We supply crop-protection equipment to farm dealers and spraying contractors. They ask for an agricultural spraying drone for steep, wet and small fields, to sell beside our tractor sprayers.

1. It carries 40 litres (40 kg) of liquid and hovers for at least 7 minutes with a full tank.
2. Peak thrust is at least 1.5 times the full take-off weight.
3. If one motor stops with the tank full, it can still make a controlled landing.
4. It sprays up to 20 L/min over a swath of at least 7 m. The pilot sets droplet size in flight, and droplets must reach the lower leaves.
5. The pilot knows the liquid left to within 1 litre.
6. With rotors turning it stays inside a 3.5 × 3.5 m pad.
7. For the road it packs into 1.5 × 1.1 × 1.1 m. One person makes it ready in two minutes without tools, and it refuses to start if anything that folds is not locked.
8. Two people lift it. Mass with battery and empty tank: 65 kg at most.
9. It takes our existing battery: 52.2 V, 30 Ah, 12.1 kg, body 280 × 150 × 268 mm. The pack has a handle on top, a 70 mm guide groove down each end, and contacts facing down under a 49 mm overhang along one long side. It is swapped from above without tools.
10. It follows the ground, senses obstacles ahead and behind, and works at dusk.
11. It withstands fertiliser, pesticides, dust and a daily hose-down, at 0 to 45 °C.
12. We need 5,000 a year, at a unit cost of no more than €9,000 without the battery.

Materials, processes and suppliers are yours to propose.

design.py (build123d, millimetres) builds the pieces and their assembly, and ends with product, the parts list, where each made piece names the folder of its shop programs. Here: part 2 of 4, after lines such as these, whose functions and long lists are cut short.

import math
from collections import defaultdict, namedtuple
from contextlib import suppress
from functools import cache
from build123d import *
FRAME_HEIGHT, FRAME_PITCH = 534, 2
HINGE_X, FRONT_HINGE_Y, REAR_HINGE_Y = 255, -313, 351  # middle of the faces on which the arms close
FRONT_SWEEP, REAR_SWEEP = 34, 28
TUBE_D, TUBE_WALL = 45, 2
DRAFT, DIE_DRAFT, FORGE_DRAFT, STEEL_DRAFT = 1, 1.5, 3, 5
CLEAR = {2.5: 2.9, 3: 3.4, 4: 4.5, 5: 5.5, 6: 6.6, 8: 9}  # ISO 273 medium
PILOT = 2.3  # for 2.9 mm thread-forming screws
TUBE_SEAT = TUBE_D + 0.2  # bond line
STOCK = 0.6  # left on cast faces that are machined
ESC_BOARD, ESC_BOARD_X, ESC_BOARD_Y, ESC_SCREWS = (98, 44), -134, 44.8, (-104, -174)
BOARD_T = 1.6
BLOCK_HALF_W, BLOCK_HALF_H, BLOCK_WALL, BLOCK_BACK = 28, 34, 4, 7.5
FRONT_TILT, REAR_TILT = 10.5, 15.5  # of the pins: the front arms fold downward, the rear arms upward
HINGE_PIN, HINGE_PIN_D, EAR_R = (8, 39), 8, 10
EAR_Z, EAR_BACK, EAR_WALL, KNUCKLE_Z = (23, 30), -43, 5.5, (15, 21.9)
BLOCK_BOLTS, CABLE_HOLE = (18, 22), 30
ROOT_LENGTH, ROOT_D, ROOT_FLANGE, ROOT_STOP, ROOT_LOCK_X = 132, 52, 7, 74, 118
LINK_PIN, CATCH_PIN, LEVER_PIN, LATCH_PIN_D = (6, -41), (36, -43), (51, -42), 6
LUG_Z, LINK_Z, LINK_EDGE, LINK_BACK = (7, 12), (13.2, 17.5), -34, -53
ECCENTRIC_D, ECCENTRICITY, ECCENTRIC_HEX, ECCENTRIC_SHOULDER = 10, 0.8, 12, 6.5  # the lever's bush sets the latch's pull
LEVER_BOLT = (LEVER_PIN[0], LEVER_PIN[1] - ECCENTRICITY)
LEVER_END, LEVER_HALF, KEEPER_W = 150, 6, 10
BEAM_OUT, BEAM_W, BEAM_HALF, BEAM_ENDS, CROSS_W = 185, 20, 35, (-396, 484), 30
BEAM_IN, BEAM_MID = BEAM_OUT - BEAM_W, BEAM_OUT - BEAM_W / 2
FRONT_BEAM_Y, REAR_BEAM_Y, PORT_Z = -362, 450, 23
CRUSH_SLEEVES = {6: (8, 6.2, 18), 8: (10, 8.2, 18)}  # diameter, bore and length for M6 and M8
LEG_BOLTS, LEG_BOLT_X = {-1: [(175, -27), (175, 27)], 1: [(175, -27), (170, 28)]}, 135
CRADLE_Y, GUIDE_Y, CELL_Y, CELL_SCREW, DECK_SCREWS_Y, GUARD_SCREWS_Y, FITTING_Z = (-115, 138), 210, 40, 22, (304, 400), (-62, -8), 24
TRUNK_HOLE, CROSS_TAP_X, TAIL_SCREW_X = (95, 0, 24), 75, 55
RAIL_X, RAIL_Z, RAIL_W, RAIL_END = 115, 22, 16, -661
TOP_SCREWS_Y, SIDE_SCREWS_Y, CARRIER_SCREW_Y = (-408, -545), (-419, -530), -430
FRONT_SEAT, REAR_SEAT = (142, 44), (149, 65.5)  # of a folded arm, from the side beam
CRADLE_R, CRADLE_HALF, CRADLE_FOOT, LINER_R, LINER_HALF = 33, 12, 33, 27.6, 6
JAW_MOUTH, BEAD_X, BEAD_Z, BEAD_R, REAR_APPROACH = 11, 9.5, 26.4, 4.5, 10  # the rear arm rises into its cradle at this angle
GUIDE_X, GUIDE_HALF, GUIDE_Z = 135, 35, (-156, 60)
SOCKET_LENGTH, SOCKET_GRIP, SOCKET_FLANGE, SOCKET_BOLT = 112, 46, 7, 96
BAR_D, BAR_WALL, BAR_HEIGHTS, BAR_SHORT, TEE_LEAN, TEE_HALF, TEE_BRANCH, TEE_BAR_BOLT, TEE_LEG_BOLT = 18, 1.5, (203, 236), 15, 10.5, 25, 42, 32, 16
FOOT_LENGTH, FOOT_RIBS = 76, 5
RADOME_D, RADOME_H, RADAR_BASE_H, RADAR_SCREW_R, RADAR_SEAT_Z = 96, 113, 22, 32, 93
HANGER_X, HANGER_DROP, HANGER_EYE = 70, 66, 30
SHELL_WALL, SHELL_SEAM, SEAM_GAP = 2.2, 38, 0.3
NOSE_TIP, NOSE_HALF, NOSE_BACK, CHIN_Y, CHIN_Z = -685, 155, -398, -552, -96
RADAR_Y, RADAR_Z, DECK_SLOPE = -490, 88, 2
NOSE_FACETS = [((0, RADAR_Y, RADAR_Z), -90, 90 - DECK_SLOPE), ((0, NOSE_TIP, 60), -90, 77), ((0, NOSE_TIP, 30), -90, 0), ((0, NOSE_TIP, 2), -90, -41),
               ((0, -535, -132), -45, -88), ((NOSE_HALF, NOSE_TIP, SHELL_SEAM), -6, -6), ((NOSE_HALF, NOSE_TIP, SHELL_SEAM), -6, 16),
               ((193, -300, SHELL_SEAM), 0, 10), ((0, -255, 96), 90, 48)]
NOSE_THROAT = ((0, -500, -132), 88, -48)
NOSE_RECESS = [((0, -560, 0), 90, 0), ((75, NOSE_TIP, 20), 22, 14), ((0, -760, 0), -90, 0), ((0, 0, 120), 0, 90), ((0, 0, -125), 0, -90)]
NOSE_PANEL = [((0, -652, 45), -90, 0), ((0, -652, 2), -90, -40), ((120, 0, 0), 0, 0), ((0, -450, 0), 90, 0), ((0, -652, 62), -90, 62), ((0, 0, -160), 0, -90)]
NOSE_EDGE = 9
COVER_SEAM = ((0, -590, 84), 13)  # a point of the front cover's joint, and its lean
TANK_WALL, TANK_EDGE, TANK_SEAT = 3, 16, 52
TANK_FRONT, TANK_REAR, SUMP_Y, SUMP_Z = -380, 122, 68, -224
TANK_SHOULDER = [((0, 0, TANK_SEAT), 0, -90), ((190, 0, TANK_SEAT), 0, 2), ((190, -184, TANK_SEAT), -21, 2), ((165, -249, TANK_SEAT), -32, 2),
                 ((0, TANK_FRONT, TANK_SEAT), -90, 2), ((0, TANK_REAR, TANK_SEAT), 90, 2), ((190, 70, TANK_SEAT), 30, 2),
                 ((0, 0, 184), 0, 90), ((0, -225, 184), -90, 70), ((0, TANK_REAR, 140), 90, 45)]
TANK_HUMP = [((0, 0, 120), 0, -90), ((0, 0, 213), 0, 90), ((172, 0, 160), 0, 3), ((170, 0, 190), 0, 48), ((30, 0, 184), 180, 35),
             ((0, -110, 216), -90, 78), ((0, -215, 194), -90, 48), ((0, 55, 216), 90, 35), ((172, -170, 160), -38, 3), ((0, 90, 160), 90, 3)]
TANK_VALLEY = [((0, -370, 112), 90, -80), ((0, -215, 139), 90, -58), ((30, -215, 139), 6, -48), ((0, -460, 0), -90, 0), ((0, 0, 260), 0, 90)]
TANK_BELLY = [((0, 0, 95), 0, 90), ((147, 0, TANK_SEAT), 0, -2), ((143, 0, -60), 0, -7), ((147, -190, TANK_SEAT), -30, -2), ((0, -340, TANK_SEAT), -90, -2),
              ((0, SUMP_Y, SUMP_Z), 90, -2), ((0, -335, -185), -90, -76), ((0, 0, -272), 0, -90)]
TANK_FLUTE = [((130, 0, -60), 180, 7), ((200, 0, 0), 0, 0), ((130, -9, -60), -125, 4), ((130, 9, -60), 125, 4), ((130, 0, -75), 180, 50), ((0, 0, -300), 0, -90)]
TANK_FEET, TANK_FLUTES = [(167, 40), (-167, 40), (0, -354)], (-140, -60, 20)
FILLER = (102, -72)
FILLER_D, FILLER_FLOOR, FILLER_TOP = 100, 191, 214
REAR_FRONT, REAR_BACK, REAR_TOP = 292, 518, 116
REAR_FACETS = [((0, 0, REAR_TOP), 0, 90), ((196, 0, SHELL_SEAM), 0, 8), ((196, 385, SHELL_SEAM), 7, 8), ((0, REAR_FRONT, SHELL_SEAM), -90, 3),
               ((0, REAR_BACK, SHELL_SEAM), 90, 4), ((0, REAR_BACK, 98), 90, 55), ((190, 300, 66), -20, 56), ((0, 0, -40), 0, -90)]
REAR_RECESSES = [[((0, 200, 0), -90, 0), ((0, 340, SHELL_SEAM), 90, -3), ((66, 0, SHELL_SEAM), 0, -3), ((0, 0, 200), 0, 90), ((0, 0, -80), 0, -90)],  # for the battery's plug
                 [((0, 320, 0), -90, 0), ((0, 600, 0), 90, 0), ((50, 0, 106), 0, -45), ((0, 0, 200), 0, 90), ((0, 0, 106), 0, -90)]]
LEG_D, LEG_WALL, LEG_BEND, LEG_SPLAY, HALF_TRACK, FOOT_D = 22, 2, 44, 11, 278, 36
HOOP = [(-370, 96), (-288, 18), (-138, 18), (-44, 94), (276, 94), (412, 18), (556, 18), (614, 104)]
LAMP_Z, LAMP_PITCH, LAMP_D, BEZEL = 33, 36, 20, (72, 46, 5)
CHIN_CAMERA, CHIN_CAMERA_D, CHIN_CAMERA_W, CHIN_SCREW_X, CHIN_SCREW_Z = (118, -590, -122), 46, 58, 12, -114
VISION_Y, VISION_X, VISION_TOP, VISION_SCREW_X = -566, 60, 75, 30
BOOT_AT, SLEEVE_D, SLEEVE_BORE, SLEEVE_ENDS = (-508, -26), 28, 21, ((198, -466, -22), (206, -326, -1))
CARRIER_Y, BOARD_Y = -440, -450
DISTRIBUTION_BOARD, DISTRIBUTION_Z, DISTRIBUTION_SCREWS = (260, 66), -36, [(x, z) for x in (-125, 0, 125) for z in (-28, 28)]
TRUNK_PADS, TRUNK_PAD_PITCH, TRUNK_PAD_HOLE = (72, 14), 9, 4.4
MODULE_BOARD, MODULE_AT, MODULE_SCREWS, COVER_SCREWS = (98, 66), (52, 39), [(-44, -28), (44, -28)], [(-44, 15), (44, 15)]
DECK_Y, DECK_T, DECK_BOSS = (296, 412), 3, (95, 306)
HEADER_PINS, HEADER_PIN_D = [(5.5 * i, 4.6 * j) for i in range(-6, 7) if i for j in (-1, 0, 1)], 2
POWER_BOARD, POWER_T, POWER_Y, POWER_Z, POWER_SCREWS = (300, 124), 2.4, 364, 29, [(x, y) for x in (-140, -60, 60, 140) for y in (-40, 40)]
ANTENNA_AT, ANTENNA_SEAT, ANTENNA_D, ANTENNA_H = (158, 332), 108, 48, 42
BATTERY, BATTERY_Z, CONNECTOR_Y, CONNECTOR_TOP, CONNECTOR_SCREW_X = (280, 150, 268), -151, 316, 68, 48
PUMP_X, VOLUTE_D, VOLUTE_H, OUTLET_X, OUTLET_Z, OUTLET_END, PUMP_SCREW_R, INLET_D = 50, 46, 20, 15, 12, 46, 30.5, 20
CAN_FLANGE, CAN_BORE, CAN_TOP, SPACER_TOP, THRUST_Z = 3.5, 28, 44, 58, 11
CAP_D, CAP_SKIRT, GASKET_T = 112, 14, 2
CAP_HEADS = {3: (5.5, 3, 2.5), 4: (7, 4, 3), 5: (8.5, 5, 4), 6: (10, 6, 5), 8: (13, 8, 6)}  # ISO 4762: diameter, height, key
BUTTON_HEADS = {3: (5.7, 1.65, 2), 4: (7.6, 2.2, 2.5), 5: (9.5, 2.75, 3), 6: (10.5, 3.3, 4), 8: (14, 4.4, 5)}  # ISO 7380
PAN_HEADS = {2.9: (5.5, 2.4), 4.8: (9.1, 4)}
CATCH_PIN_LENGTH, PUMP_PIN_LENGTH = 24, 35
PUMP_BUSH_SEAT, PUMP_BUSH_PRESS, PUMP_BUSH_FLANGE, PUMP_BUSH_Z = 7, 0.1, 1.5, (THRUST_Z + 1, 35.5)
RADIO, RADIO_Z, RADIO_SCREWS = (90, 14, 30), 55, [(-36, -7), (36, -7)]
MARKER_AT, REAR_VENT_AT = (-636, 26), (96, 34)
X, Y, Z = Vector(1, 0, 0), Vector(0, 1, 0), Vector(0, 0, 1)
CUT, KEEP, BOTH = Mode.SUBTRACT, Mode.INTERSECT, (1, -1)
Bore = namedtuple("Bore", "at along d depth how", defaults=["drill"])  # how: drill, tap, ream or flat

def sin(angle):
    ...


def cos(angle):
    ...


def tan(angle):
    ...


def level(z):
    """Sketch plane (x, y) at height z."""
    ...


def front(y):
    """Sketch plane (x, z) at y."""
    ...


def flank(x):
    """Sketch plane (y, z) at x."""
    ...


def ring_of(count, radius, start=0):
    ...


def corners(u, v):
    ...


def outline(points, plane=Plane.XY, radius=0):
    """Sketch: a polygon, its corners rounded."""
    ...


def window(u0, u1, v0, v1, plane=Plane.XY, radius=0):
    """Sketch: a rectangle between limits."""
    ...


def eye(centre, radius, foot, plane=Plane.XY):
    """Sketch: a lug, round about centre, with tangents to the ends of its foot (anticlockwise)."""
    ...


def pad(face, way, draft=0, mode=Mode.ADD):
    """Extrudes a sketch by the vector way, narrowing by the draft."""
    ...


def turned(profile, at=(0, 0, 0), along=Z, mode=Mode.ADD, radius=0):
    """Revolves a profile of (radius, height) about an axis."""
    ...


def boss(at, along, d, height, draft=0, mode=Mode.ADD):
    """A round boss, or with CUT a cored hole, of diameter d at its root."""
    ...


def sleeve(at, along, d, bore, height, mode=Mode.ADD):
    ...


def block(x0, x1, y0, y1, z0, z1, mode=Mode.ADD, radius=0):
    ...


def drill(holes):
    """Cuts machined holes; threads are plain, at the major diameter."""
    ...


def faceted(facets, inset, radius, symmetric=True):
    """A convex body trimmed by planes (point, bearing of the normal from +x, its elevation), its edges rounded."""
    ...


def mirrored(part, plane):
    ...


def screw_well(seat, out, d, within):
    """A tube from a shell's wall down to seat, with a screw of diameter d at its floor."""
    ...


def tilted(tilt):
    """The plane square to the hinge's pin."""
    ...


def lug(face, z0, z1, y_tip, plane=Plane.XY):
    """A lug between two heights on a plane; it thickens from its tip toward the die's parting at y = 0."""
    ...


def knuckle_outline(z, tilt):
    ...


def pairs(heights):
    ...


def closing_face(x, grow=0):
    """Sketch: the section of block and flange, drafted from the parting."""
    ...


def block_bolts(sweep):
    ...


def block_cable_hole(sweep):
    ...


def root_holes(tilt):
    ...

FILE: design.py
@cache
def root_casting(tilt):
    """In flight the flange's upper edge bears on the block; at peak thrust the lower knuckle pulls with 3.6 kN and the latch with 2.2 kN."""
    r = ROOT_D / 2
    with BuildPart() as root:
        pad(closing_face(-2, -0.5), X * 12)
        pad(outline([(-0.2, -40), (ROOT_FLANGE - 1, -40), (ROOT_FLANGE, 0), (ROOT_FLANGE - 1, 40), (-0.2, 40), (-0.9, 0)], level(-50)), Z * 100, mode=KEEP)
        turned([(0, 3), (r, 3), (r, ROOT_LENGTH - 30), (r + 2, ROOT_LENGTH - 28), (r + 2, ROOT_LENGTH - 1), (r - 2, ROOT_LENGTH), (0, ROOT_LENGTH)], along=X)
        for z0, z1 in pairs((KNUCKLE_Z[0], KNUCKLE_Z[1] + 0.3)):
            lug(knuckle_outline((z0 + z1) / 2, tilt), z0, z1, HINGE_PIN[1] + EAR_R, tilted(tilt))
        for z0, z1 in pairs(LUG_Z):
            lug(eye(CATCH_PIN, 6.5, [(42.5, -20), (16, -20)]), z0, z1, CATCH_PIN[1] - 6.5)
        turned([(0, -2), (23, -2), (22.8, 10), (21.5, 18), (20.8, ROOT_STOP - 8), (20.3, ROOT_STOP - 3), (20.1, ROOT_STOP + STOCK), (TUBE_D / 2 - 1.1, ROOT_STOP + STOCK), (TUBE_D / 2 - 0.2, ROOT_LENGTH), (0, ROOT_LENGTH)], along=X, mode=CUT)
    return root.part


def arm_root(tilt):
    with BuildPart() as root:
        add(root_casting(tilt))
        block(-3, 0, -BLOCK_HALF_W, BLOCK_HALF_W, -40, 40, CUT)
        boss(X * ROOT_STOP, X, TUBE_SEAT, 80, mode=CUT)
        for z0, z1 in pairs((KNUCKLE_Z[1], KNUCKLE_Z[1] + 5)):
            pad(window(-20, 50, BLOCK_HALF_W, 60, tilted(tilt).offset(z0)), tilted(tilt).z_dir * (z1 - z0), mode=CUT)
        drill(root_holes(tilt))
    return root.part


def make_front_arm_root_left():
    return arm_root(FRONT_TILT)


def make_front_arm_root_right():
    return mirrored(make_front_arm_root_left(), Plane.XZ)


def make_rear_arm_root_left():
    return arm_root(REAR_TILT)


def make_rear_arm_root_right():
    return mirrored(make_rear_arm_root_left(), Plane.XZ)


LINK_HOLES = [Bore((*LINK_PIN, LINK_Z[1]), -Z, LATCH_PIN_D, 2 * LINK_Z[1] + 3, "ream"), Bore((*LEVER_BOLT, LINK_Z[1]), -Z, LATCH_PIN_D + 0.1, 2 * LINK_Z[1] + 1)]
LINK_WEB_END = LEVER_PIN[0] - 8


def link_channel(x0, x1, floor):
    return pad(window(x0, x1, 0.3 - LINK_Z[0], LINK_Z[0] - 0.3, front(LINK_EDGE)), Y * (floor - LINK_EDGE), DIE_DRAFT, Mode.PRIVATE)


@cache
def link_casting():
    """A channel whose tails stop on the hinge block when it is swung out."""
    with BuildPart() as link:
        pad(window(-7, LEVER_PIN[0] + 8, -LINK_Z[1] - 0.9, LINK_Z[1] + 0.9, front(LINK_EDGE), 1.5), Y * (LINK_BACK - LINK_EDGE), DIE_DRAFT)
        pad(outline([(-8, -30), (-8, -42), (0, LINK_BACK - 1), (40, LINK_BACK - 1), (62, -47), (62, -30)], level(-20)), Z * 40, mode=KEEP)
        add([link_channel(-20, 70, LINK_BACK + 3), link_channel(-20, 4, LINK_BACK - 3), link_channel(LINK_WEB_END, 70, LINK_BACK - 3)], mode=CUT)
    return link.part


def make_latch_link():
    with BuildPart() as link:
        add(link_casting())
        pad(window(LINK_WEB_END - 5, 80, -LINK_Z[0], LINK_Z[0], front(LINK_EDGE), 5), Y * (LINK_BACK + 3.2 - LINK_EDGE), mode=CUT)
        block(-10, 70, LINK_BACK - 1, LINK_EDGE + 1, -LINK_Z[1], LINK_Z[1], KEEP)
        drill(LINK_HOLES)
    return link.part


ECCENTRIC_HOLES = [Bore((0, -ECCENTRICITY, LINK_Z[0]), -Z, LATCH_PIN_D + 0.1, 2 * LINK_Z[0] + 1)]


def make_latch_eccentric():
    """Turned with a spanner until the lever closes hard, then clamped between the link's cheeks."""
    with BuildPart() as eccentric:
        pad(hexagon(ECCENTRIC_HEX, LINK_Z[0]), Z * -2 * LINK_Z[0])
        sleeve(Z * -LINK_Z[0], Z, 2 * ECCENTRIC_HEX, ECCENTRIC_D - 0.1, LINK_Z[0] + ECCENTRIC_SHOULDER, CUT)
        drill(ECCENTRIC_HOLES)
    return eccentric.part


LEVER_HOLES = [Bore((*LEVER_PIN, LUG_Z[1]), -Z, ECCENTRIC_D, 2 * LUG_Z[1] + 3, "ream")]
LEVER_TOE = CATCH_PIN[0] + LATCH_PIN_D / 2


@cache
def lever_forging():
    """A self-locking cam: the toe springs the latch by 0.07 mm, then bears on the catch pin 1 mm past centre and presses the heel onto the arm root."""
    toe, heel = LEVER_TOE - 0.45, -ROOT_D / 2
    shape = [(toe, -43.4), (toe, -38.5), (48, -33.5), (56, -33.5), (66, -37), (84, -36), (88, heel), (96, heel), (102, -35), (128, -35.5), (LEVER_END, -42), (LEVER_END - 2, -47), (126, -41), (92, -45), (66, -48), (56, -50), (48, -50)]
    with BuildPart() as lever:
        for side in BOTH:
            half = pad(outline(shape, radius=1.5), Z * side * LEVER_HALF, mode=Mode.PRIVATE).solid()
            add(half.draft(half.faces().filter_by(Plane.XY, reverse=True), Plane((0, 0, 0), z_dir=Z * side), STEEL_DRAFT))
        boss((*LEVER_PIN, -LEVER_HALF), -Z, 15, LINK_Z[0] - 0.5 - LEVER_HALF, STEEL_DRAFT)
    return lever.part


def make_latch_lever():
    with BuildPart() as lever:
        add(lever_forging())
        split(bisect_by=flank(LEVER_TOE))
        drill(LEVER_HOLES)
    return lever.part


def make_lever_keeper():
    """A rubber collar on the tube; its lips close over the lever's tail."""
    gap = LEVER_HALF + 0.2
    with BuildPart() as keeper:
        boss(X * ROOT_LENGTH, X, ROOT_D + 2, KEEPER_W)
        for up in BOTH:
            lip = [(-22, gap), (-45.6, gap), (-46.8, gap - 1.6), (-50.5, gap + 0.8), (-50.5, gap + 4), (-22, gap + 6)]
            pad(outline([(y, up * z) for y, z in lip], flank(ROOT_LENGTH)), X * KEEPER_W)
        boss(X * ROOT_LENGTH, X, TUBE_D - 1, KEEPER_W, mode=CUT)
    return keeper.part


# ---------------------------------------------------------------- frame

FRAME = Pos(0, 0, FRAME_HEIGHT) * Rot(FRAME_PITCH, 0, 0)


def moved(place, point):
    return (place * Pos(Vector(point))).position


def arm_place(side, end):
    """An arm's closing face in the frame: x along the arm, z up. side is 1 on the left, end is 1 at the rear."""
    sweep, y = (REAR_SWEEP, REAR_HINGE_Y) if end > 0 else (FRONT_SWEEP, FRONT_HINGE_Y)
    return Plane((side * HINGE_X, y, 0), x_dir=(side * cos(sweep), end * sin(sweep), 0), z_dir=Z).location


def hinge_place(side, end):
    """The rear hinges are the front ones upside down, so that the rear arms fold upward."""
    return arm_place(side, end) * Rot(180 * (end > 0), 0, 0)


def sleeved_hole(at, along, d):
    """The near wall lets a crush sleeve through, the far wall only the screw."""
    return [Bore(at, along, d + 0.4, BEAM_W + 1), Bore(at, along, CRUSH_SLEEVES[d][0] + 0.2, 3)]


def side_beam_holes():
    """Alike above and below, so that one beam serves both sides."""
    holes = []
    for end, sweep in ((-1, FRONT_SWEEP), (1, REAR_SWEEP)):
        holes += [hole for at in block_bolts(sweep) for hole in sleeved_hole(moved(hinge_place(1, end), at) - X * BEAM_W, X, 6)]
        holes.append(Bore(moved(hinge_place(1, end), block_cable_hole(sweep)), -X, CABLE_HOLE, BEAM_W + 1, "flat"))
    for up in BOTH:
        holes += [hole for y in (FRONT_BEAM_Y, REAR_BEAM_Y) for hole in sleeved_hole((BEAM_OUT, y, up * PORT_Z), -X, 8)]
        holes += [Bore((BEAM_OUT, y, up * FITTING_Z), -X, 5.2, BEAM_W + 1) for y in (*CRADLE_Y, GUIDE_Y)]
        holes += [Bore((x, y, up * BEAM_HALF), -up * Z, CLEAR[5], 22) for end in BOTH for x, y in leg_bolts(end)[:2]]
        holes += [Bore((BEAM_MID, y, up * BEAM_HALF), -up * Z, 4, 7, "tap") for y in (CELL_Y - CELL_SCREW, CELL_Y + CELL_SCREW, *DECK_SCREWS_Y, *GUARD_SCREWS_Y)]
    return holes


def side_beam_section():
    with BuildSketch(front(BEAM_ENDS[0])) as section:
        with Locations((BEAM_MID, 0)):
            RectangleRounded(BEAM_W, 2 * BEAM_HALF, 1.5)
            RectangleRounded(BEAM_W - 4, 30.6, 1, mode=CUT)
            with Locations((0, 24.5), (0, -24.5)):
                RectangleRounded(BEAM_W - 4, 14.6, 1, mode=CUT)
            with Locations((0, BEAM_HALF - 3), (0, 3 - BEAM_HALF)):
                Rectangle(8, 3)  # ribs for the M4 threads
    return section.sketch.face()


def make_side_beam():
    with BuildPart() as beam:
        pad(side_beam_section(), Y * (BEAM_ENDS[1] - BEAM_ENDS[0]))
        drill(side_beam_holes())
    return beam.part


CROSS_HOLES = [hole for s, up in corners(1, 1) for hole in (Bore((s * BEAM_IN, 0, up * PORT_Z), -s * X, 8, 18, "tap"), Bore((s * LEG_BOLT_X, 0, up * BEAM_HALF), -up * Z, CLEAR[5], 22),
                                                            *(Bore((s * x, 0, up * BEAM_HALF), -up * Z, 4, 10.5, "tap") for x in (CELL_SCREW, CROSS_TAP_X)))]
CROSS_HOLES += [hole for s in BOTH for hole in (Bore((s * TRUNK_HOLE[0], CROSS_W / 2, TRUNK_HOLE[1]), -Y, TRUNK_HOLE[2], CROSS_W + 1), Bore((s * RAIL_X, CROSS_W / 2, RAIL_Z), -Y, CLEAR[5], CROSS_W + 1),
                                                Bore((s * TAIL_SCREW_X, CROSS_W / 2, 0), -Y, 4, 7, "tap"))]


def cross_beam_section():
    with BuildSketch(flank(-BEAM_IN)) as section:
        RectangleRounded(CROSS_W, 2 * BEAM_HALF, 1.5)
        RectangleRounded(CROSS_W - 4.4, 2 * BEAM_HALF - 4.4, 1, mode=CUT)
        with Locations((CROSS_W / 2 - 3, 0)):
            Rectangle(3, 8)  # rib for the tail cover's threads
        for up in BOTH:
            with Locations((0, up * 30)):
                Rectangle(7, 7)
            with Locations((0, up * PORT_Z)):
                RectangleRounded(13, 14, 1)
            with Locations((0, up * RAIL_Z)):
                Rectangle(CROSS_W - 2, 2)
            with Locations((0, up * PORT_Z)):
                Circle(3.3, mode=CUT)
    return section.sketch.face()


def make_cross_beam():
    with BuildPart() as beam:
        pad(cross_beam_section(), X * 2 * BEAM_IN)
        drill(CROSS_HOLES)
    return beam.part


RAIL_ROOT = FRONT_BEAM_Y - CROSS_W / 2
RAIL_HOLES = [Bore((0, RAIL_ROOT, 0), -Y, 5, 18, "tap"), Bore((0, RAIL_END, 0), Y, 5, 16, "tap"),
              *(Bore((0, y, RAIL_W / 2), -Z, 4, RAIL_W + 2, "tap") for y in (*TOP_SCREWS_Y, CARRIER_SCREW_Y)), *(Bore((RAIL_W / 2, y, 0), -X, 4, RAIL_W + 2, "tap") for y in SIDE_SCREWS_Y)]


def rail_section():
    with BuildSketch(front(RAIL_END)) as section:
        Rectangle(RAIL_W, 7)
        Rectangle(7, RAIL_W)
        fillet(vertices(), 0.8)
        Circle(2, mode=CUT)
    return section.sketch.face()


def make_nose_rail():
    with BuildPart() as rail:
        pad(rail_section(), Y * (RAIL_ROOT - RAIL_END))
        drill(RAIL_HOLES)
    return rail.part


def arm_cradle(seat, under=(), over=(), approach=0):
    """Holds a folded arm: a ribbed bracket with an open jaw. Origin on the side beam's face."""
    x, z = seat
    body = [(0, -CRADLE_FOOT), (16, -CRADLE_FOOT), *under, (x - 12, z - 30), (x - 12, z + 30), (x - 34, z + 26), *over, (16, CRADLE_FOOT), (0, CRADLE_FOOT)]
    with BuildPart() as cradle:
        for side in BOTH:
            pad(outline(body, front(0)), Y * side * CRADLE_HALF, DRAFT)
            pad(Face(outline(body, front(side * 1.4)).outer_wire().offset_2d(-3, Kind.INTERSECTION)), Y * side * CRADLE_HALF, -DRAFT, CUT)
            within = pad(Face(outline(body, front(0)).outer_wire().offset_2d(-1, Kind.INTERSECTION)), Y * side * CRADLE_HALF, mode=Mode.PRIVATE)
            for rib in (38, 72):
                add(pad(window(rib - 1.2, rib + 1.2, -CRADLE_FOOT, z + 30, front(0)), Y * side * (CRADLE_HALF - 1), DRAFT, Mode.PRIVATE) & within)
            boss((x, 0, z), Y * side, 2 * CRADLE_R + 7, CRADLE_HALF, DRAFT)
            boss((x, 0, z), Y * side, 2 * CRADLE_R, CRADLE_HALF, -DRAFT, CUT)
            pad(Pos(x, 0, z) * Rot(0, approach, 0) * window(JAW_MOUTH, 70, -50, 50, front(0)), Y * side * 15, -DRAFT, CUT)
        for up in BOTH:
            boss((1, 0, up * FITTING_Z), X, 8.4, 18)
            boss((0, 0, up * FITTING_Z), X, 4, 17, 0.6, CUT)
    return cradle.part


def make_front_arm_cradle():
    return arm_cradle(FRONT_SEAT)


def make_rear_arm_cradle():
    """Arched over the stowed blades of the front arm."""
    return arm_cradle(REAR_SEAT, [(58, 32)], [(34, 62)], REAR_APPROACH)


def make_cradle_liner():
    """The tube squeezes its two beads by a fifth as it passes; wet, they hold about 150 N, and a folded rear arm pulls with 45 N."""
    with BuildPart() as liner:
        with BuildSketch(front(LINER_HALF)):
            Circle(CRADLE_R)
            Circle(LINER_R, mode=CUT)
            split(bisect_by=Plane.YZ.offset(JAW_MOUTH), keep=Keep.BOTTOM)
            with Locations((BEAD_X, BEAD_Z), (BEAD_X, -BEAD_Z)):
                Circle(BEAD_R)
        extrude(amount=2 * LINER_HALF)
    return liner.part


def make_battery_guide():
    """Drawn about the middle of the bay's length."""
    z0, z1 = GUIDE_Z
    back = GUIDE_X + 2.5
    with BuildPart() as guide:
        pad(window(-GUIDE_HALF, GUIDE_HALF, z0, z1, flank(GUIDE_X), 3), X * 2.5, 2)
        for y in (-33, -11, 11, 33):
            pad(window(y - 1, y + 1, z0 + 2, z1 - 2, flank(back)), X * 10, DRAFT)
        for z in (z0 + 4, -125, -95, -65, z1 - 4):
            pad(window(-33, 33, z - 1, z + 1, flank(back)), X * 9.5, DRAFT)
        for up in BOTH:
            pad(window(-33, 33, up * FITTING_Z - 1.2, up * FITTING_Z + 1.2, flank(back)), X * (BEAM_IN - back), DRAFT)
            boss((back, 0, up * FITTING_Z), X, 9.6, BEAM_IN - back, 0.6)
            boss((BEAM_IN, 0, up * FITTING_Z), -X, 4, BEAM_IN - back, 0.6, CUT)
        pad(window(-30, 30, z0 + 1, z0 + 5, flank(GUIDE_X)), X * -14, 0.6)
    return guide.part


GUARD_HOLES = [Bore((-BEAM_MID, y, BEAM_HALF + 3.2), -Z, CLEAR[4], 4) for y in GUARD_SCREWS_Y]


@cache
def guard_moulding():
    """The plate beside the tank on the right."""
    with BuildPart() as guard:
        pad(window(-80, 30, 22, 130, flank(-192), 10), X * -3, 3)
        pad(window(-72, 2, BEAM_HALF, BEAM_HALF + 3.2, flank(-192)), X * 25, 0.5)
    return guard.part


def make_tank_guard():
    with BuildPart() as guard:
        add(guard_moulding())
        drill(GUARD_HOLES)
    return guard.part


# ---------------------------------------------------------------- landing gear, drawn for the left side on the floor

def on_hoop(y, z):
    return Vector(HALF_TRACK - (z - FOOT_D / 2) * tan(LEG_SPLAY), y, z)


def leg_plane(end):
    """Origin where a leg's axis meets the frame's underside, z down the leg."""
    top = moved(FRAME, (0, REAR_BEAM_Y if end > 0 else FRONT_BEAM_Y, -BEAM_HALF))
    origin = on_hoop(top.Y, top.Z)
    down = (on_hoop(*HOOP[-1 if end > 0 else 0]) - origin).normalized()
    return Plane(origin, x_dir=X - down * down.X, z_dir=down)


def tee_plane(end):
    """Origin where crossbar and leg meet, x along the bar."""
    leg = leg_plane(end)
    origin = leg.origin + leg.z_dir * (BAR_HEIGHTS[end > 0] - leg.origin.Z) / leg.z_dir.Z
    return Plane(origin, x_dir=-X, z_dir=(0, -leg.z_dir.Y, -leg.z_dir.Z))


def hoop_corners():
    ends = [leg_plane(end).from_local_coords((0, 0, SOCKET_LENGTH - SOCKET_GRIP - 4)) for end in (-1, 1)]
    return [ends[0], *(on_hoop(*corner) for corner in HOOP), ends[1]]


def hoop_holes():
    spots = [(at, leg_plane(end).y_dir, d) for end in BOTH for at, d in ((leg_plane(end).from_local_coords((0, 0, SOCKET_BOLT)), 5.2), (tee_plane(end).origin + leg_plane(end).z_dir * TEE_LEG_BOLT, CLEAR[4]))]
    return [Bore(at - way * LEG_D / 2, way, d, LEG_D + 1) for at, way, d in spots]


@cache
def make_landing_hoop_left():
    path = hoop_corners()
    with BuildPart() as hoop:
        with BuildLine():
            FilletPolyline(*path, radius=LEG_BEND)
        with BuildSketch(Plane(path[0], z_dir=path[1] - path[0])):
            Circle(LEG_D / 2)
            Circle(LEG_D / 2 - LEG_WALL, mode=CUT)
        sweep()
        drill(hoop_holes())
    return hoop.part


def make_landing_hoop_right():
    return mirrored(make_landing_hoop_left(), Plane.YZ)


def leg_bolts(end):
    y = REAR_BEAM_Y if end > 0 else FRONT_BEAM_Y
    return [*((x, y + step) for x, step in LEG_BOLTS[end]), (LEG_BOLT_X, y)]


def socket_seat(end):
    """The frame's underside as a leg socket sees it; z points down."""
    frame = Plane(leg_plane(end).location.inverse() * FRAME)
    return Plane((0, 0, 0), x_dir=frame.x_dir, z_dir=-frame.z_dir)


def socket_holes(end):
    frame = leg_plane(end).location.inverse() * FRAME
    return [Bore((0, -15, SOCKET_BOLT), Y, 5.2, 31), Bore((0, 0, SOCKET_LENGTH), -Z, LEG_D + 0.03, SOCKET_GRIP + 12, "ream"),
            *(Bore(moved(frame, (x, y, -BEAM_HALF)), socket_seat(end).z_dir, 5, 10.5, "tap") for x, y in leg_bolts(end))]


@cache
def socket_casting(end):
    seat, neck = socket_seat(end), SOCKET_LENGTH - SOCKET_GRIP
    with BuildPart() as socket:
        pad(outline([(30, -35), (30, 35), (-24, 35), (-61, 9), (-61, -9), (-24, -35)], level(-30), 4), Z * 70, 0.7)
        split(bisect_by=seat.offset(SOCKET_FLANGE - 0.5), keep=Keep.BOTTOM)
        split(bisect_by=flank(-60.7))
        turned([(0, -20), (25, -20), (22.5, 35), (15.2, neck), (14.4, SOCKET_LENGTH), (0, SOCKET_LENGTH)])
        turned([(0, -20), (22.3, -20), (19.8, 34), (10.8, neck), (10, SOCKET_LENGTH), (0, SOCKET_LENGTH)], mode=CUT)
        split(bisect_by=seat, keep=Keep.TOP)
    return socket.part


def leg_socket(end):
    with BuildPart() as socket:
        add(socket_casting(end))
        drill(socket_holes(end))
    return socket.part


def make_front_leg_socket_left():
    return leg_socket(-1)


def make_front_leg_socket_right():
    return mirrored(leg_socket(-1), Plane.XZ)


def make_rear_leg_socket_left():
    return leg_socket(1)


def make_rear_leg_socket_right():
    return mirrored(leg_socket(1), Plane.XZ)


def bar_half(end):
    return round(tee_plane(end).origin.X - BAR_SHORT)


def bar_holes(end):
    spots = [s * (tee_plane(end).origin.X - TEE_BAR_BOLT) for s in BOTH] + [-HANGER_X - HANGER_EYE / 2] * (end > 0)
    return [Bore((x, -BAR_D / 2, 0), Y, CLEAR[4], BAR_D + 1) for x in spots]


def crossbar(end):
    with BuildPart() as bar:
        sleeve(X * -bar_half(end), X, BAR_D, BAR_D - 2 * BAR_WALL, 2 * bar_half(end))
        drill(bar_holes(end))
    return bar.part


def make_front_crossbar():
    return crossbar(-1)


def make_rear_crossbar():
    return crossbar(1)


TEE_LEG = Vector(sin(TEE_LEAN), 0, cos(TEE_LEAN))
TEE_BOLTS = [(X * TEE_BAR_BOLT, 12.5), (TEE_LEG * -TEE_LEG_BOLT, 14.8)]  # middle, half length


@cache
def make_tee_half_a():
    with BuildPart() as tee:
        turned([(0, -TEE_HALF), (11.8, -TEE_HALF), (14.2, 1 - TEE_HALF), (14.2, TEE_HALF - 1), (11.8, TEE_HALF), (0, TEE_HALF)], along=TEE_LEG)
        turned([(0, 0), (11.8, 0), (11.8, TEE_BRANCH - 1), (9.8, TEE_BRANCH), (0, TEE_BRANCH)], along=X)
        for at, half in TEE_BOLTS:
            boss(at, Y, 10, half, 2)
            boss(at, Y, CLEAR[4], half, mode=CUT)
        boss(TEE_LEG * -30, TEE_LEG, LEG_D + 0.3, 60, mode=CUT)
        boss(X * 4, X, BAR_D + 0.1, TEE_BRANCH, mode=CUT)
        split(bisect_by=front(0.2), keep=Keep.BOTTOM)
    return tee.part


def make_tee_half_b():
    return mirrored(make_tee_half_a(), Plane.XZ)


def make_foot_pad():
    pitch = (FOOT_LENGTH - 6) / FOOT_RIBS
    ribs = [(r, (k - (FOOT_RIBS - 1) / 2) * pitch + z) for k in range(FOOT_RIBS) for r, z in ((14, -4.5), (FOOT_D / 2, -2.5), (FOOT_D / 2, 2.5), (14, 4.5))]
    with BuildPart() as foot:
        turned([(0, -FOOT_LENGTH / 2), (13, -FOOT_LENGTH / 2), *ribs, (13, FOOT_LENGTH / 2), (0, FOOT_LENGTH / 2)], along=Y)
        boss(Y * -FOOT_LENGTH / 2, Y, LEG_D - 0.5, FOOT_LENGTH, mode=CUT)
    return foot.part


# ---------------------------------------------------------------- radars

RADAR_SCREWS = ring_of(3, RADAR_SCREW_R, 90)


def make_radar_base():
    r = RADOME_D / 2
    with BuildPart() as base:
        turned([(9, 0), (r + 7, 0), (r + 6.5, 2.5), (r + 1, 3.5), (r + 0.3, RADAR_BASE_H), (r - 2.1, RADAR_BASE_H), (r - 2.2, RADAR_BASE_H + 5), (r - 3.6, RADAR_BASE_H + 5), (r - 4.4, 2.5), (9.2, 2.5)])
        for x, y in RADAR_SCREWS:
            boss((x, y, 0), Z, CLEAR[4], 3, -3, CUT)
    return base.part


def make_radome():
    with BuildPart() as dome:
        boss(Z * RADAR_BASE_H, Z, RADOME_D, RADOME_H, 0.7)
        fillet(dome.edges().sort_by(Axis.Z)[-1], 8)
        offset(amount=-2, openings=dome.faces().sort_by(Axis.Z)[0])
    return dome.part


HANGER_BOLT_WAY = Vector(-tee_plane(1).y_dir.Y, tee_plane(1).y_dir.Z, 0)
HANGER_BOLT = Vector(0, HANGER_DROP, -HANGER_EYE / 2)
HANGER_HOLES = [Bore(HANGER_BOLT - HANGER_BOLT_WAY * 12.3, HANGER_BOLT_WAY, CLEAR[4], 26)]


@cache
def hanger_moulding():
    """Carries the rear radar under the crossbar; the cone covers its plug."""
    with BuildPart() as hanger:
        pad(eye((0, HANGER_DROP), 12, [(-36, 20), (36, 20)]), Z * -3, 2)
        turned([(0, 0), (50, 0), (49.7, -12), (47.4, -12), (47, -3), (26, -3), (22, -22), (12, -30), (11, -42), (0, -42)])
        boss((0, HANGER_DROP, 0), -Z, 25, HANGER_EYE, DRAFT)
        pad(window(-1.2, 1.2, 20, HANGER_DROP - 10, level(-2)), Z * -18, DRAFT)
        turned([(0, 0), (23.8, 0), (19.6, -21), (9.6, -28.5), (8.6, -42), (0, -42)], mode=CUT)
        boss((0, HANGER_DROP, 0), -Z, BAR_D + 0.7, HANGER_EYE, 0.6, CUT)
        for x, y in ring_of(3, RADAR_SCREW_R, -90):
            boss((x, y, 0), -Z, CLEAR[4], 4, 1, CUT)
    return hanger.part


def make_radar_hanger():
    with BuildPart() as hanger:
        add(hanger_moulding())
        drill(HANGER_HOLES)
    return hanger.part


# ---------------------------------------------------------------- skins

@cache
def nose_skin(inset=0, throat=True):
    """Without the throat, the top runs on as a wing on each side of the tank."""
    with BuildPart() as skin:
        add(faceted(NOSE_FACETS + [NOSE_THROAT] * throat, inset, NOSE_EDGE))
        add(faceted(NOSE_RECESS, -inset, NOSE_EDGE) - faceted(NOSE_PANEL, inset, NOSE_EDGE), mode=CUT)
        chin = [(-700, -200), (CHIN_Y + inset, -200), (CHIN_Y + inset, CHIN_Z + inset), (-700, CHIN_Z + 4 + inset)]
        pad(outline(chin, flank(-250), 4 + inset), X * 500, mode=CUT)
        turned([(0, 70), (76 - inset, 70), (76 - inset, 83 - inset), (57 - inset / 3, RADAR_SEAT_Z - inset), (0, RADAR_SEAT_Z - inset)], Y * RADAR_Y)
    return skin.part


@cache
def rear_skin(inset=0):
    with BuildPart() as skin:
        add(faceted(REAR_FACETS, inset, NOSE_EDGE))
        for recess in REAR_RECESSES:
            add(faceted(recess, -inset, 5), mode=CUT)
        for side in BOTH:
            boss((side * ANTENNA_AT[0], ANTENNA_AT[1], 50), Z, 64 - 2 * inset, ANTENNA_SEAT - 50 - inset, 2)
            boss((side * ANTENNA_AT[0], ANTENNA_AT[1], ANTENNA_SEAT - inset), Z, 64 + 2 * inset, 20, -30, CUT)
    return skin.part


def dimple(floor, out, d, slope, radius, inset, depth=8):
    """A round hollow with sloping sides, as the face that lies inset behind the skin has it."""
    cone = boss(Vector(floor) - out * inset, out, d + 2 * inset * tan(45 - slope / 2), depth, -slope, Mode.PRIVATE).solid()
    return cone.fillet(radius + inset, [cone.edges().sort_by(Axis(floor, out))[0]])


def creases(part):
    """The edges at which two faces meet at an angle."""
    faces = defaultdict(list)
    for face in part.faces():
        for edge in face.edges().filter_by(lambda e: e.length > 1e-3):
            faces[edge].append(face)
    return [edge for edge, (a, *b) in faces.items() if b and a.normal_at(edge @ 0.5).get_angle(b[0].normal_at(edge @ 0.5)) > 3]


def blend(part, radius):
    """Rounds the creases with the radius, or with the nearest one that runs all round."""
    edges = creases(part)
    for change in sorted(range(-9, 10), key=abs):
        with suppress(ValueError):
            return fillet(edges[change:] + edges[:change], radius + change / 20)
    raise ValueError(f"no blend near R{radius}")


@cache
def tank_skin(inset=0):
    """Every crease is blended, so that the powder lays an even wall."""
    hollow, ridge = 3 + inset, 5 - inset
    with BuildPart() as skin:
        add(faceted(TANK_BELLY, inset, TANK_EDGE))
        for y in TANK_FLUTES:
            add(Pos(0, y, 0) * faceted(TANK_FLUTE, -inset, 6, symmetric=False), mode=CUT)
            blend(skin.part, ridge)
        add([faceted(TANK_SHOULDER, inset, TANK_EDGE), faceted(TANK_HUMP, inset, TANK_EDGE - 4, symmetric=False)])
        blend(skin.part, hollow)
        split(bisect_by=Plane.YZ)
        mirror(about=Plane.YZ)
        add([faceted(TANK_VALLEY, -inset, TANK_EDGE), dimple((*FILLER, FILLER_FLOOR), Z, 134, 55, 6, inset, 50)], mode=CUT)
        blend(skin.part, ridge)
        add([dimple((x, y, TANK_SEAT + 6), -Z, 10.6, 17, 0.8, inset) for x, y in TANK_FEET], mode=CUT)
        blend(skin.part, ridge + 1.5)
    return skin.part


# ---------------------------------------------------------------- nose

SEAM = Plane(COVER_SEAM[0], x_dir=X, z_dir=(0, cos(COVER_SEAM[1]), sin(COVER_SEAM[1])))
CHEEK = Vector(cos(-6) * cos(-6), sin(-6) * cos(-6), sin(-6))

def on_cheek(y, z):
    """A plane on the nose's lower left side: x rearward, y up, z outward."""
    x = NOSE_HALF - ((y - NOSE_TIP) * CHEEK.Y + (z - SHELL_SEAM) * CHEEK.Z) / CHEEK.X
    return Plane((x, y, z), x_dir=Z.cross(CHEEK), z_dir=CHEEK)


@cache
def nose_shell(throat=True):
    with BuildPart() as shell:
        add(nose_skin(0, throat))
        add(nose_skin(SHELL_WALL, throat), mode=CUT)
    return shell.part


def make_nose_top():
    tank = [(85, TANK_FRONT - 3), (168, -250), (205, -154), (205, -100)]
    with BuildPart() as top:
        add(nose_shell(throat=False))
        split(bisect_by=SEAM.offset(SEAM_GAP))
        split(bisect_by=level(SHELL_SEAM))
        pad(outline(tank + [(-x, y) for x, y in tank[::-1]], radius=12), Z * 150, mode=CUT)
        for side in BOTH:
            for y in TOP_SCREWS_Y:
                screw_well((side * RAIL_X, y, RAIL_Z + RAIL_W / 2), Z, 4, nose_skin(1))
            boss((side * VISION_X, VISION_Y, 70), Z, 12, 30, -DRAFT, CUT)
            boss((side * VISION_SCREW_X, VISION_Y, VISION_TOP), Z, 5.6, 9, -DRAFT)
            boss((side * VISION_SCREW_X, VISION_Y, VISION_TOP), Z, PILOT, 8, mode=CUT)
        boss((0, RADAR_Y, 80), Z, 20, 20, mode=CUT)
        for x, y in RADAR_SCREWS:
            boss((x, RADAR_Y + y, 80), Z, CLEAR[4], 20, mode=CUT)
    return top.part


@cache
def make_nose_side_left():
    with BuildPart() as side:
        add(nose_shell())
        block(SEAM_GAP / 2, 250, NOSE_TIP, 0, -200, SHELL_SEAM - SEAM_GAP, KEEP)
        split(bisect_by=Plane((BEAM_OUT, NOSE_BACK, 0), z_dir=(tan(0.7), -1, 0)))
        split(bisect_by=Plane(SEAM.offset(SEAM_GAP).origin + X * 168, z_dir=SEAM.z_dir + X * tan(0.7)))
        for y in SIDE_SCREWS_Y:
            screw_well((RAIL_X + RAIL_W / 2, y, RAIL_Z), X, 4, nose_skin(1))
        pad(window(BOOT_AT[0] - 36, BOOT_AT[0] + 38, BOOT_AT[1] - 22, BOOT_AT[1] + 20, flank(140), 14), X * 60, -DRAFT, CUT)
    return side.part


def make_nose_side_right():
    return mirrored(make_nose_side_left(), Plane.YZ)


CHIN_SCREWS = [x + d for x in (-CHIN_CAMERA[0], 0, CHIN_CAMERA[0]) for d in (-CHIN_SCREW_X, CHIN_SCREW_X)]


def make_front_cover():
    with BuildPart() as cover:
        add(nose_shell())
        split(bisect_by=SEAM, keep=Keep.BOTTOM)
        for side in BOTH:
            boss((side * RAIL_X, NOSE_TIP, RAIL_Z), Y, CLEAR[5], 4, mode=CUT)
            for lamp in BOTH:
                boss((side * RAIL_X + lamp * LAMP_PITCH / 2, NOSE_TIP, LAMP_Z), Y, LAMP_D + 0.4, 4, mode=CUT)
        for x in CHIN_SCREWS:
            boss((x, CHIN_Y, CHIN_SCREW_Z), Y, CLEAR[3], 4, mode=CUT)
        for x in (-CHIN_CAMERA[0], 0, CHIN_CAMERA[0]):
            boss((x, CHIN_Y, CHIN_SCREW_Z), Y, 12, 4, mode=CUT)
    return cover.part


def make_lamp_bezel():
    """Drawn about the cover's bolt, z forward."""
    w, h, t = BEZEL
    up = LAMP_Z - RAIL_Z
    with BuildPart() as bezel:
        pad(window(-w / 2, w / 2, up - 2 - h / 2, up - 2 + h / 2, radius=15), Z * t, 8)
        pad(window(3 - w / 2, w / 2 - 3, up + 1 - h / 2, up - 5 + h / 2, level(2), 12), Z * t, -8, CUT)
        boss((0, 0, 0), Z, CLEAR[5], t, mode=CUT)
        for side in BOTH:
            boss((side * LAMP_PITCH / 2, up, 2), Z, LAMP_D + 5, 2, 10)
            boss((side * LAMP_PITCH / 2, up, 0), Z, LAMP_D + 0.2, t, -2, CUT)
    return bezel.part


def make_side_marker():
    with BuildPart() as marker:
        pad(window(-20, 20, -9, 9, radius=3), Z * 6, 10)
        pad(window(-18, 18, -7, 7, radius=1.5), Z * 4, 10, CUT)
    return marker.part


BOOT_FACETS = [((0, 0, -40), 0, -90), ((0, 0, 48), 0, 90), ((48, 0, 0), 0, 2), ((-48, 0, 0), 180, 5), ((-45, 0, 22), 180, 58), ((0, 33, 0), 90, 4), ((0, -30, 0), -90, 4), ((-48, 16, 0), 115, 4)]
SLEEVE_AXIS = Axis(SLEEVE_ENDS[0], Vector(SLEEVE_ENDS[1]) - Vector(SLEEVE_ENDS[0]))


def boot_holes():
    axis = SLEEVE_AXIS.located(on_cheek(*BOOT_AT).location.inverse())
    return [Bore(axis.position + axis.direction * 5, -axis.direction, SLEEVE_D, 16, "flat")]


@cache
def boot_moulding():
    with BuildPart() as boot:
        add(faceted(BOOT_FACETS, 0, 20, symmetric=False))
        add(faceted(BOOT_FACETS, SHELL_WALL, 20, symmetric=False), mode=CUT)
        split(bisect_by=Plane.XY)
    return boot.part


def make_cable_boot_left():
    with BuildPart() as boot:
        add(boot_moulding())
        drill(boot_holes())
    return boot.part


def make_cable_boot_right():
    return mirrored(make_cable_boot_left(), Plane.XZ)


CARRIER_BOSSES = [(x, DISTRIBUTION_Z + z) for x, z in DISTRIBUTION_SCREWS] + [(s * MODULE_AT[0] + x, MODULE_AT[1] + z) for s in BOTH for x, z in MODULE_SCREWS + COVER_SCREWS]
CARRIER_HOLES = [*(Bore((x, BOARD_Y, z), Y, 3, 11.5, "tap") for x, z in CARRIER_BOSSES), *(Bore((s * RAIL_X, CARRIER_SCREW_Y, RAIL_Z + RAIL_W / 2 + 3.7), -Z, CLEAR[4], 5) for s in BOTH),
                 *(Bore((x, CARRIER_Y, RADIO_Z + z), -Y, 3, 6.5, "tap") for x, z in RADIO_SCREWS)]


@cache
def carrier_casting():
    """The bulkhead that hangs on the nose rails and cools the boards."""
    half, seat = [(134, -71), (134, 44), (106, 50), (102, 74)], RAIL_Z + RAIL_W / 2
    with BuildPart() as carrier:
        pad(outline(half + [(-x, z) for x, z in half[::-1]], front(CARRIER_Y), 3), Y * -2.2, 3)
        for x, z in CARRIER_BOSSES:
            boss((x, CARRIER_Y - 2, z), -Y, 6.8, CARRIER_Y - 2 - BOARD_Y, 2)
        for x, z in RADIO_SCREWS:
            boss((x, CARRIER_Y - 2, RADIO_Z + z), -Y, 6.8, 3.2, 2)
        pad(window(-130, 130, 0, 2.4, front(CARRIER_Y - 2)), Y * -5, 3)
        for side in BOTH:
            pad(window(side * RAIL_X - 12, side * RAIL_X + 12, seat, seat + 3.7, front(CARRIER_Y)), Y * 15, DRAFT)
            for x0, x1, z0, z1 in ((RAIL_X - 9, RAIL_X + 9, seat - 18, seat + 0.05), (18, 86, 8, 36), (22, 116, -54, -8)):
                pad(window(side * x0, side * x1, z0, z1, front(CARRIER_Y), 2), Y * -3, -3, CUT)
    return carrier.part


def make_board_carrier():
    with BuildPart() as carrier:
        add(carrier_casting())
        drill(CARRIER_HOLES)
    return carrier.part


def make_module_cover():
    """Finned cap over the chips of the avionics board and of the spray board."""
    with BuildPart() as cover:
        pad(window(-39, 39, -6, 33, radius=3), Z * 12, 2)
        pad(window(-48.5, 48.5, 10, 20, radius=3), Z * 2.4, 3)
        pad(window(-37.2, 37.2, -4.2, 31.2, radius=1.5), Z * 10.2, 3, CUT)
        for k in range(13):
            pad(window(k * 5.5 - 34, k * 5.5 - 32, -4, 31, level(12)), Z * 6, 3)
        for x, y in COVER_SCREWS:
            boss((x, y, 0), Z, CLEAR[3], 3, -3, CUT)
    return cover.part


def circuit_board(size, screws, heavy_pads=(), pad_hole=0, thickness=BOARD_T):
    with BuildPart() as board:
        with BuildSketch():
            Rectangle(*size)
            with Locations(screws):
                Circle(1.6, mode=CUT)
            if heavy_pads:
                with Locations(heavy_pads):
                    Circle(pad_hole / 2, mode=CUT)
        extrude(amount=thickness)
    return board.part


ESC_BOARD_SCREWS = [(x - ESC_BOARD_X, 0) for x in ESC_SCREWS]


def make_controller_board():
    return circuit_board(ESC_BOARD, ESC_BOARD_SCREWS)


def make_distribution_board():
    return circuit_board(DISTRIBUTION_BOARD, DISTRIBUTION_SCREWS, [(x + pole, TRUNK_PADS[1] + 2) for x, pole in corners(TRUNK_PADS[0], TRUNK_PAD_PITCH / 2)], TRUNK_PAD_HOLE)


def make_avionics_board():
    return circuit_board(MODULE_BOARD, MODULE_SCREWS + COVER_SCREWS)


def make_spray_board():
    return circuit_board(MODULE_BOARD, MODULE_SCREWS + COVER_SCREWS)


def make_power_board():
    return circuit_board(POWER_BOARD, POWER_SCREWS, [(x, y + POWER_Y - CONNECTOR_Y) for x, y in HEADER_PINS], HEADER_PIN_D, POWER_T)


# ---------------------------------------------------------------- rear bay

DECK_TOP = BEAM_HALF + DECK_T
DECK_THREADS = [(s * x, y) for s in BOTH for x, y in (DECK_BOSS, (CONNECTOR_SCREW_X, CONNECTOR_Y))]
DECK_HOLES = [*(Bore((x, POWER_Y + y, POWER_Z), Z, 3, 10.5, "tap") for x, y in POWER_SCREWS), *(Bore((x, y, DECK_TOP), -Z, 4, 7, "tap") for x, y in DECK_THREADS)]


@cache
def deck_casting():
    with BuildPart() as deck:
        pad(window(2 - BEAM_OUT, BEAM_OUT - 2, *DECK_Y, level(DECK_TOP), 5), Z * -DECK_T, 3)
        for x, y in POWER_SCREWS:
            boss((x, POWER_Y + y, BEAM_HALF), -Z, 6.8, BEAM_HALF - POWER_Z, 2)
        for x, y in DECK_THREADS:
            boss((x, y, BEAM_HALF), -Z, 8.6, 2.5, 3)
        pad(window(-136, 136, DECK_Y[0] + 1, DECK_Y[0] + 4, level(BEAM_HALF)), Z * -14, 2)
        for x0, x1, y0, y1 in ((-38, 38, CONNECTOR_Y - 8, CONNECTOR_Y + 8), (-50, 50, 345, 400), (70, 150, 333, 395), (-150, -70, 333, 395)):
            pad(window(x0, x1, y0, y1, level(DECK_TOP), 5), Z * -DECK_T, -3, CUT)
        for side in BOTH:
            for y in DECK_SCREWS_Y:
                boss((side * BEAM_MID, y, DECK_TOP), -Z, CLEAR[4], DECK_T, -3, CUT)
    return deck.part


def make_rear_deck():
    with BuildPart() as deck:
        add(deck_casting())
        drill(DECK_HOLES)
    return deck.part


REAR_SCREWS = [(s * x, y, z) for s in BOTH for x, y, z in ((*DECK_BOSS, DECK_TOP), (CROSS_TAP_X, REAR_BEAM_Y, BEAM_HALF))]


def make_rear_shell():
    with BuildPart() as shell:
        add(rear_skin())
        add(rear_skin(SHELL_WALL), mode=CUT)
        split(bisect_by=level(SHELL_SEAM + SEAM_GAP))
        for seat in REAR_SCREWS:
            screw_well(seat, Z, 4, rear_skin(1))
        for side in BOTH:
            boss((side * ANTENNA_AT[0], ANTENNA_AT[1], ANTENNA_SEAT), -Z, 14, 4, mode=CUT)
    return shell.part


TAIL_FACETS = [((0, 400, 0), -90, 0), ((0, REAR_BACK, 0), 90, 0), ((184, BEAM_ENDS[1], 0), 7, 0), ((0, BEAM_ENDS[1], SHELL_SEAM), 90, 89), ((0, BEAM_ENDS[1], -52), 90, -68)]


def make_tail_cover():
    with BuildPart() as cover:
        add(faceted(TAIL_FACETS, 0, 6))
        add(faceted(TAIL_FACETS, SHELL_WALL, 6), mode=CUT)
        split(bisect_by=front(BEAM_ENDS[1] + 6), keep=Keep.BOTTOM)
        for side in BOTH:
            screw_well((side * TAIL_SCREW_X, REAR_BEAM_Y + CROSS_W / 2, 0), Y, 4, faceted(TAIL_FACETS, 1, 6))
    return cover.part


def on_facet(facet, along, up):
    """A plane on a facet, so far from the facet's point."""
    point, bearing, rise = facet
    plane = Plane(point, (-sin(bearing), cos(bearing), 0), (cos(bearing) * cos(rise), sin(bearing) * cos(rise), sin(rise)))
    return plane.shift_origin(plane.from_local_coords((along, up)))


REAR_FLANK = on_facet(REAR_FACETS[2], *REAR_VENT_AT)


def make_rear_vent():
    with BuildPart() as vent:
        pad(window(-22, 22, -20, 20, radius=5), Z * 2.6, 10)
        for k in range(-2, 3):
            pad(window(-17, 17, 6.5 * k - 1.8, 6.5 * k + 1.8, level(1.4), 1.5), Z * 1.2, -10, CUT)
    return vent.part


def make_antenna_cap():
    with BuildPart() as cap:
        boss((0, 0, 0), Z, ANTENNA_D, ANTENNA_H, DIE_DRAFT)
        fillet(cap.edges().sort_by(Axis.Z)[-1], 4)
        offset(amount=-1.8, openings=cap.faces().sort_by(Axis.Z)[0])
        turned([(ANTENNA_D / 2 - 1, 0), (31, 0), (30.5, 2), (ANTENNA_D / 2 - 1, 2.6)])
    return cap.part


# ---------------------------------------------------------------- tank and pumps

SUMP_WALL = Plane((0, SUMP_Y, SUMP_Z), x_dir=-X, z_dir=(0, cos(2), -sin(2)))
TANK_HOLES = [Bore(SUMP_WALL.from_local_coords((s * PUMP_X, 0)), -SUMP_WALL.z_dir, INLET_D + 0.5, TANK_WALL + 2) for s in BOTH]
FILLER_BORE = 91


def make_tank():
    with BuildPart() as tank:
        add(tank_skin())
        add(tank_skin(TANK_WALL), mode=CUT)
        boss((*FILLER, FILLER_FLOOR), -Z, FILLER_BORE + 1, TANK_WALL + 1, mode=CUT)
        drill(TANK_HOLES)
    return tank.part


def make_filler_neck():
    """Spin-welded to the tank; drawn about its rim, the thread is M100 x 3."""
    r, foot = FILLER_D / 2, FILLER_FLOOR - FILLER_TOP
    with BuildPart() as neck:
        turned([(FILLER_BORE / 2, 0), (r - 0.16, 0), (r + 0.04, foot + 4), (r + 6, foot + 3.8), (r + 6.1, foot), (FILLER_BORE / 2 + 0.5, foot)])
    return neck.part


def tank_cap(bore, draft=0):
    """Drawn about its sealing face; the thread is M100 x 3."""
    with BuildPart() as cap:
        r = FILLER_D / 2
        turned([(4, 0), (bore / 2, 0), (bore / 2 + CAP_SKIRT * tan(draft), -CAP_SKIRT), (r + 2.4, -CAP_SKIRT), (r + 2.7, 0), (CAP_D / 2, 0), (CAP_D / 2 - 0.3, 7), (CAP_D / 2 - 2.4, 7), (CAP_D / 2 - 2.8, 2.5), (17, 2.5), (16.7, 9), (15, 9), (14.7, 2.5), (4, 2.5)])
        rib = pad(window(16, CAP_D / 2 - 1.5, -1.2, 1.2, level(2)), Z * 6, 2, Mode.PRIVATE)
        with PolarLocations(0, 6):
            add(rib)
    return cap.part


def make_tank_cap():
    return tank_cap(FILLER_D)


PUMP_SCREWS, PUMP_PIN_Z = ring_of(4, PUMP_SCREW_R, 10), CAN_TOP - 1.5 - PUMP_PIN_LENGTH


def volute_core():
    return turned([(0, -9), (8.3, -9), (8.1, 3), (VOLUTE_D / 2 - 0.4, 3), (VOLUTE_D / 2, VOLUTE_H), (0, VOLUTE_H)], mode=Mode.PRIVATE)


def outlet_core():
    return boss((OUTLET_X, 5, OUTLET_Z), Y, 7.4, 2 * OUTLET_END, -0.6, Mode.PRIVATE)


def make_pump_volute():
    """Welded to the sump; the outlet leaves at a tangent, upward. A bridge in the inlet takes the spindle's end and the impeller's thrust."""
    r = VOLUTE_D / 2
    with BuildPart() as volute:
        turned([(0, -9), (INLET_D / 2 - 0.2, -9), (INLET_D / 2, 0), (r + 2.8, 0), (r + 3.4, OUTLET_Z), (r + 3.2, VOLUTE_H), (0, VOLUTE_H)])
        boss((OUTLET_X, 0, OUTLET_Z), Y, 12, OUTLET_END)
        for x, y in PUMP_SCREWS:
            turned([(0, 9), (4.5, 9), (4.6, OUTLET_Z), (4.4, VOLUTE_H), (0, VOLUTE_H)], (x, y, 0))
            boss((x, y, 9), Z, PILOT, 12, -0.5, CUT)
        add([volute_core(), outlet_core()], mode=CUT)
        pad(window(-9, 9, -1.2, 1.2, level(3)), Z * -5.5, DRAFT)
        turned([(0, 3), (3.9, 3), (3.75, THRUST_Z), (2.4, THRUST_Z), (2.04, THRUST_Z - 0.6), (2, PUMP_PIN_Z), (0, PUMP_PIN_Z)])
        split(bisect_by=flank(PUMP_SCREWS[2][0] - 4.5))
    return volute.part


def make_pump_can():
    """Closes the wet side; the drive reaches through its wall by magnets."""
    top, r = VOLUTE_H + CAN_FLANGE, CAN_BORE / 2
    with BuildPart() as can:
        turned([(r + 0.3, VOLUTE_H), (23.6, VOLUTE_H), (23.6, VOLUTE_H + 1.2), (25.9, VOLUTE_H + 1.2), (25.9, VOLUTE_H), (35.5, VOLUTE_H), (35.3, top), (r + 1.8, top), (r + 1.5, CAN_TOP), (0, CAN_TOP),
                (0, CAN_TOP - 1.5), (1.96, CAN_TOP - 1.5), (1.96, 36), (4, 36), (4.2, CAN_TOP - 1.5), (r, CAN_TOP - 1.5)])
        for x, y in PUMP_SCREWS:
            boss((x, y, VOLUTE_H), Z, 3.2, 4, -1, CUT)
    return can.part


IMPELLER_HUB = (PUMP_BUSH_Z[0] + PUMP_BUSH_FLANGE, PUMP_BUSH_Z[1])
IMPELLER_HOLES = [Bore(Z * IMPELLER_HUB[0], Z, PUMP_BUSH_SEAT, IMPELLER_HUB[1] - IMPELLER_HUB[0] + 2, "ream")]


@cache
def impeller_moulding():
    """The bush's seat is cored undersize."""
    foot, top = IMPELLER_HUB
    with BuildPart() as impeller:
        turned([(3.1, foot), (4.9, foot), (5, 16), (21, 16), (20.9, 18), (7, 18), (6.9, 21), (5, 21), (4.85, top), (3.3, top)])
        vane = pad(window(7, 19.5, 4, 6, level(16)), Z * -12, DRAFT, Mode.PRIVATE)
        with PolarLocations(0, 6):
            add(vane)
        for x, y in ring_of(3, 9.5):
            boss((x, y, 16), Z, 3, 2, -3, CUT)  # balance holes
    return impeller.part


def make_pump_impeller():
    with BuildPart() as impeller:
        add(impeller_moulding())
        drill(IMPELLER_HOLES)
    return impeller.part


PUMP_MOTOR_SCREWS = ring_of(2, 12.5)


def make_pump_spacer():
    foot = VOLUTE_H + CAN_FLANGE
    with BuildPart() as spacer:
        turned([(23.6, foot), (35.5, foot), (35.3, foot + 3), (26.2, foot + 3), (25.5, SPACER_TOP), (5, SPACER_TOP), (5, SPACER_TOP - 3), (23, SPACER_TOP - 3)])
        for x, y in PUMP_SCREWS:
            boss((x, y, foot), Z, 3.2, 3, mode=CUT)
        for x, y in PUMP_MOTOR_SCREWS:
            boss((x, y, SPACER_TOP), -Z, CLEAR[3], 3, mode=CUT)
    return spacer.part


# ---------------------------------------------------------------- standard parts

def hexagon(across, z):
    return outline(ring_of(6, across / 2 / cos(30)), level(z))


def shank(d, length):
    return turned([(0, 0), (d / 2, 0), (d / 2, 0.12 * d - length), (0.38 * d, -length), (0, -length)])


def make_cap_screw(d, length):
    head, height, key = CAP_HEADS[d]
    with BuildPart() as screw:
        shank(d, length)
        turned([(0, 0), (head / 2, 0), (head / 2, 0.9 * height), (0.45 * head, height), (0, height)])
        pad(hexagon(key, height), Z * -0.55 * height, mode=CUT)
    return screw.part


def make_button_screw(d, length):
    head, height, key = BUTTON_HEADS[d]
    with BuildPart() as screw:
        with BuildSketch(Plane.XZ):
            with BuildLine():
                Polyline((0.26 * head, height), (0, height), (0, 0), (head / 2, 0), (head / 2, 0.15 * height))
                RadiusArc((head / 2, 0.15 * height), (0.26 * head, height), -0.55 * head)
            make_face()
        revolve()
        shank(d, length)
        pad(hexagon(key, height), Z * -0.55 * height, mode=CUT)
    return screw.part


def make_tapping_screw(d, length):
    head, height = PAN_HEADS[d]
    with BuildPart() as screw:
        turned([(0, -length), (0.1 * d, -length), (d / 2, 0.8 * d - length), (d / 2, 0), (head / 2, 0), (head / 2, 0.55 * height), (head / 3, height), (0, height)])
        for u, v in ((0.45 * d, 0.1 * d), (0.1 * d, 0.45 * d)):
            block(-u, u, -v, v, height / 2, height, CUT)
    return screw.part


def make_set_screw(d, length):
    with BuildPart() as screw:
        shank(d, length)
        pad(hexagon(d / 2, 0), Z * -0.55 * d, mode=CUT)
    return screw.part
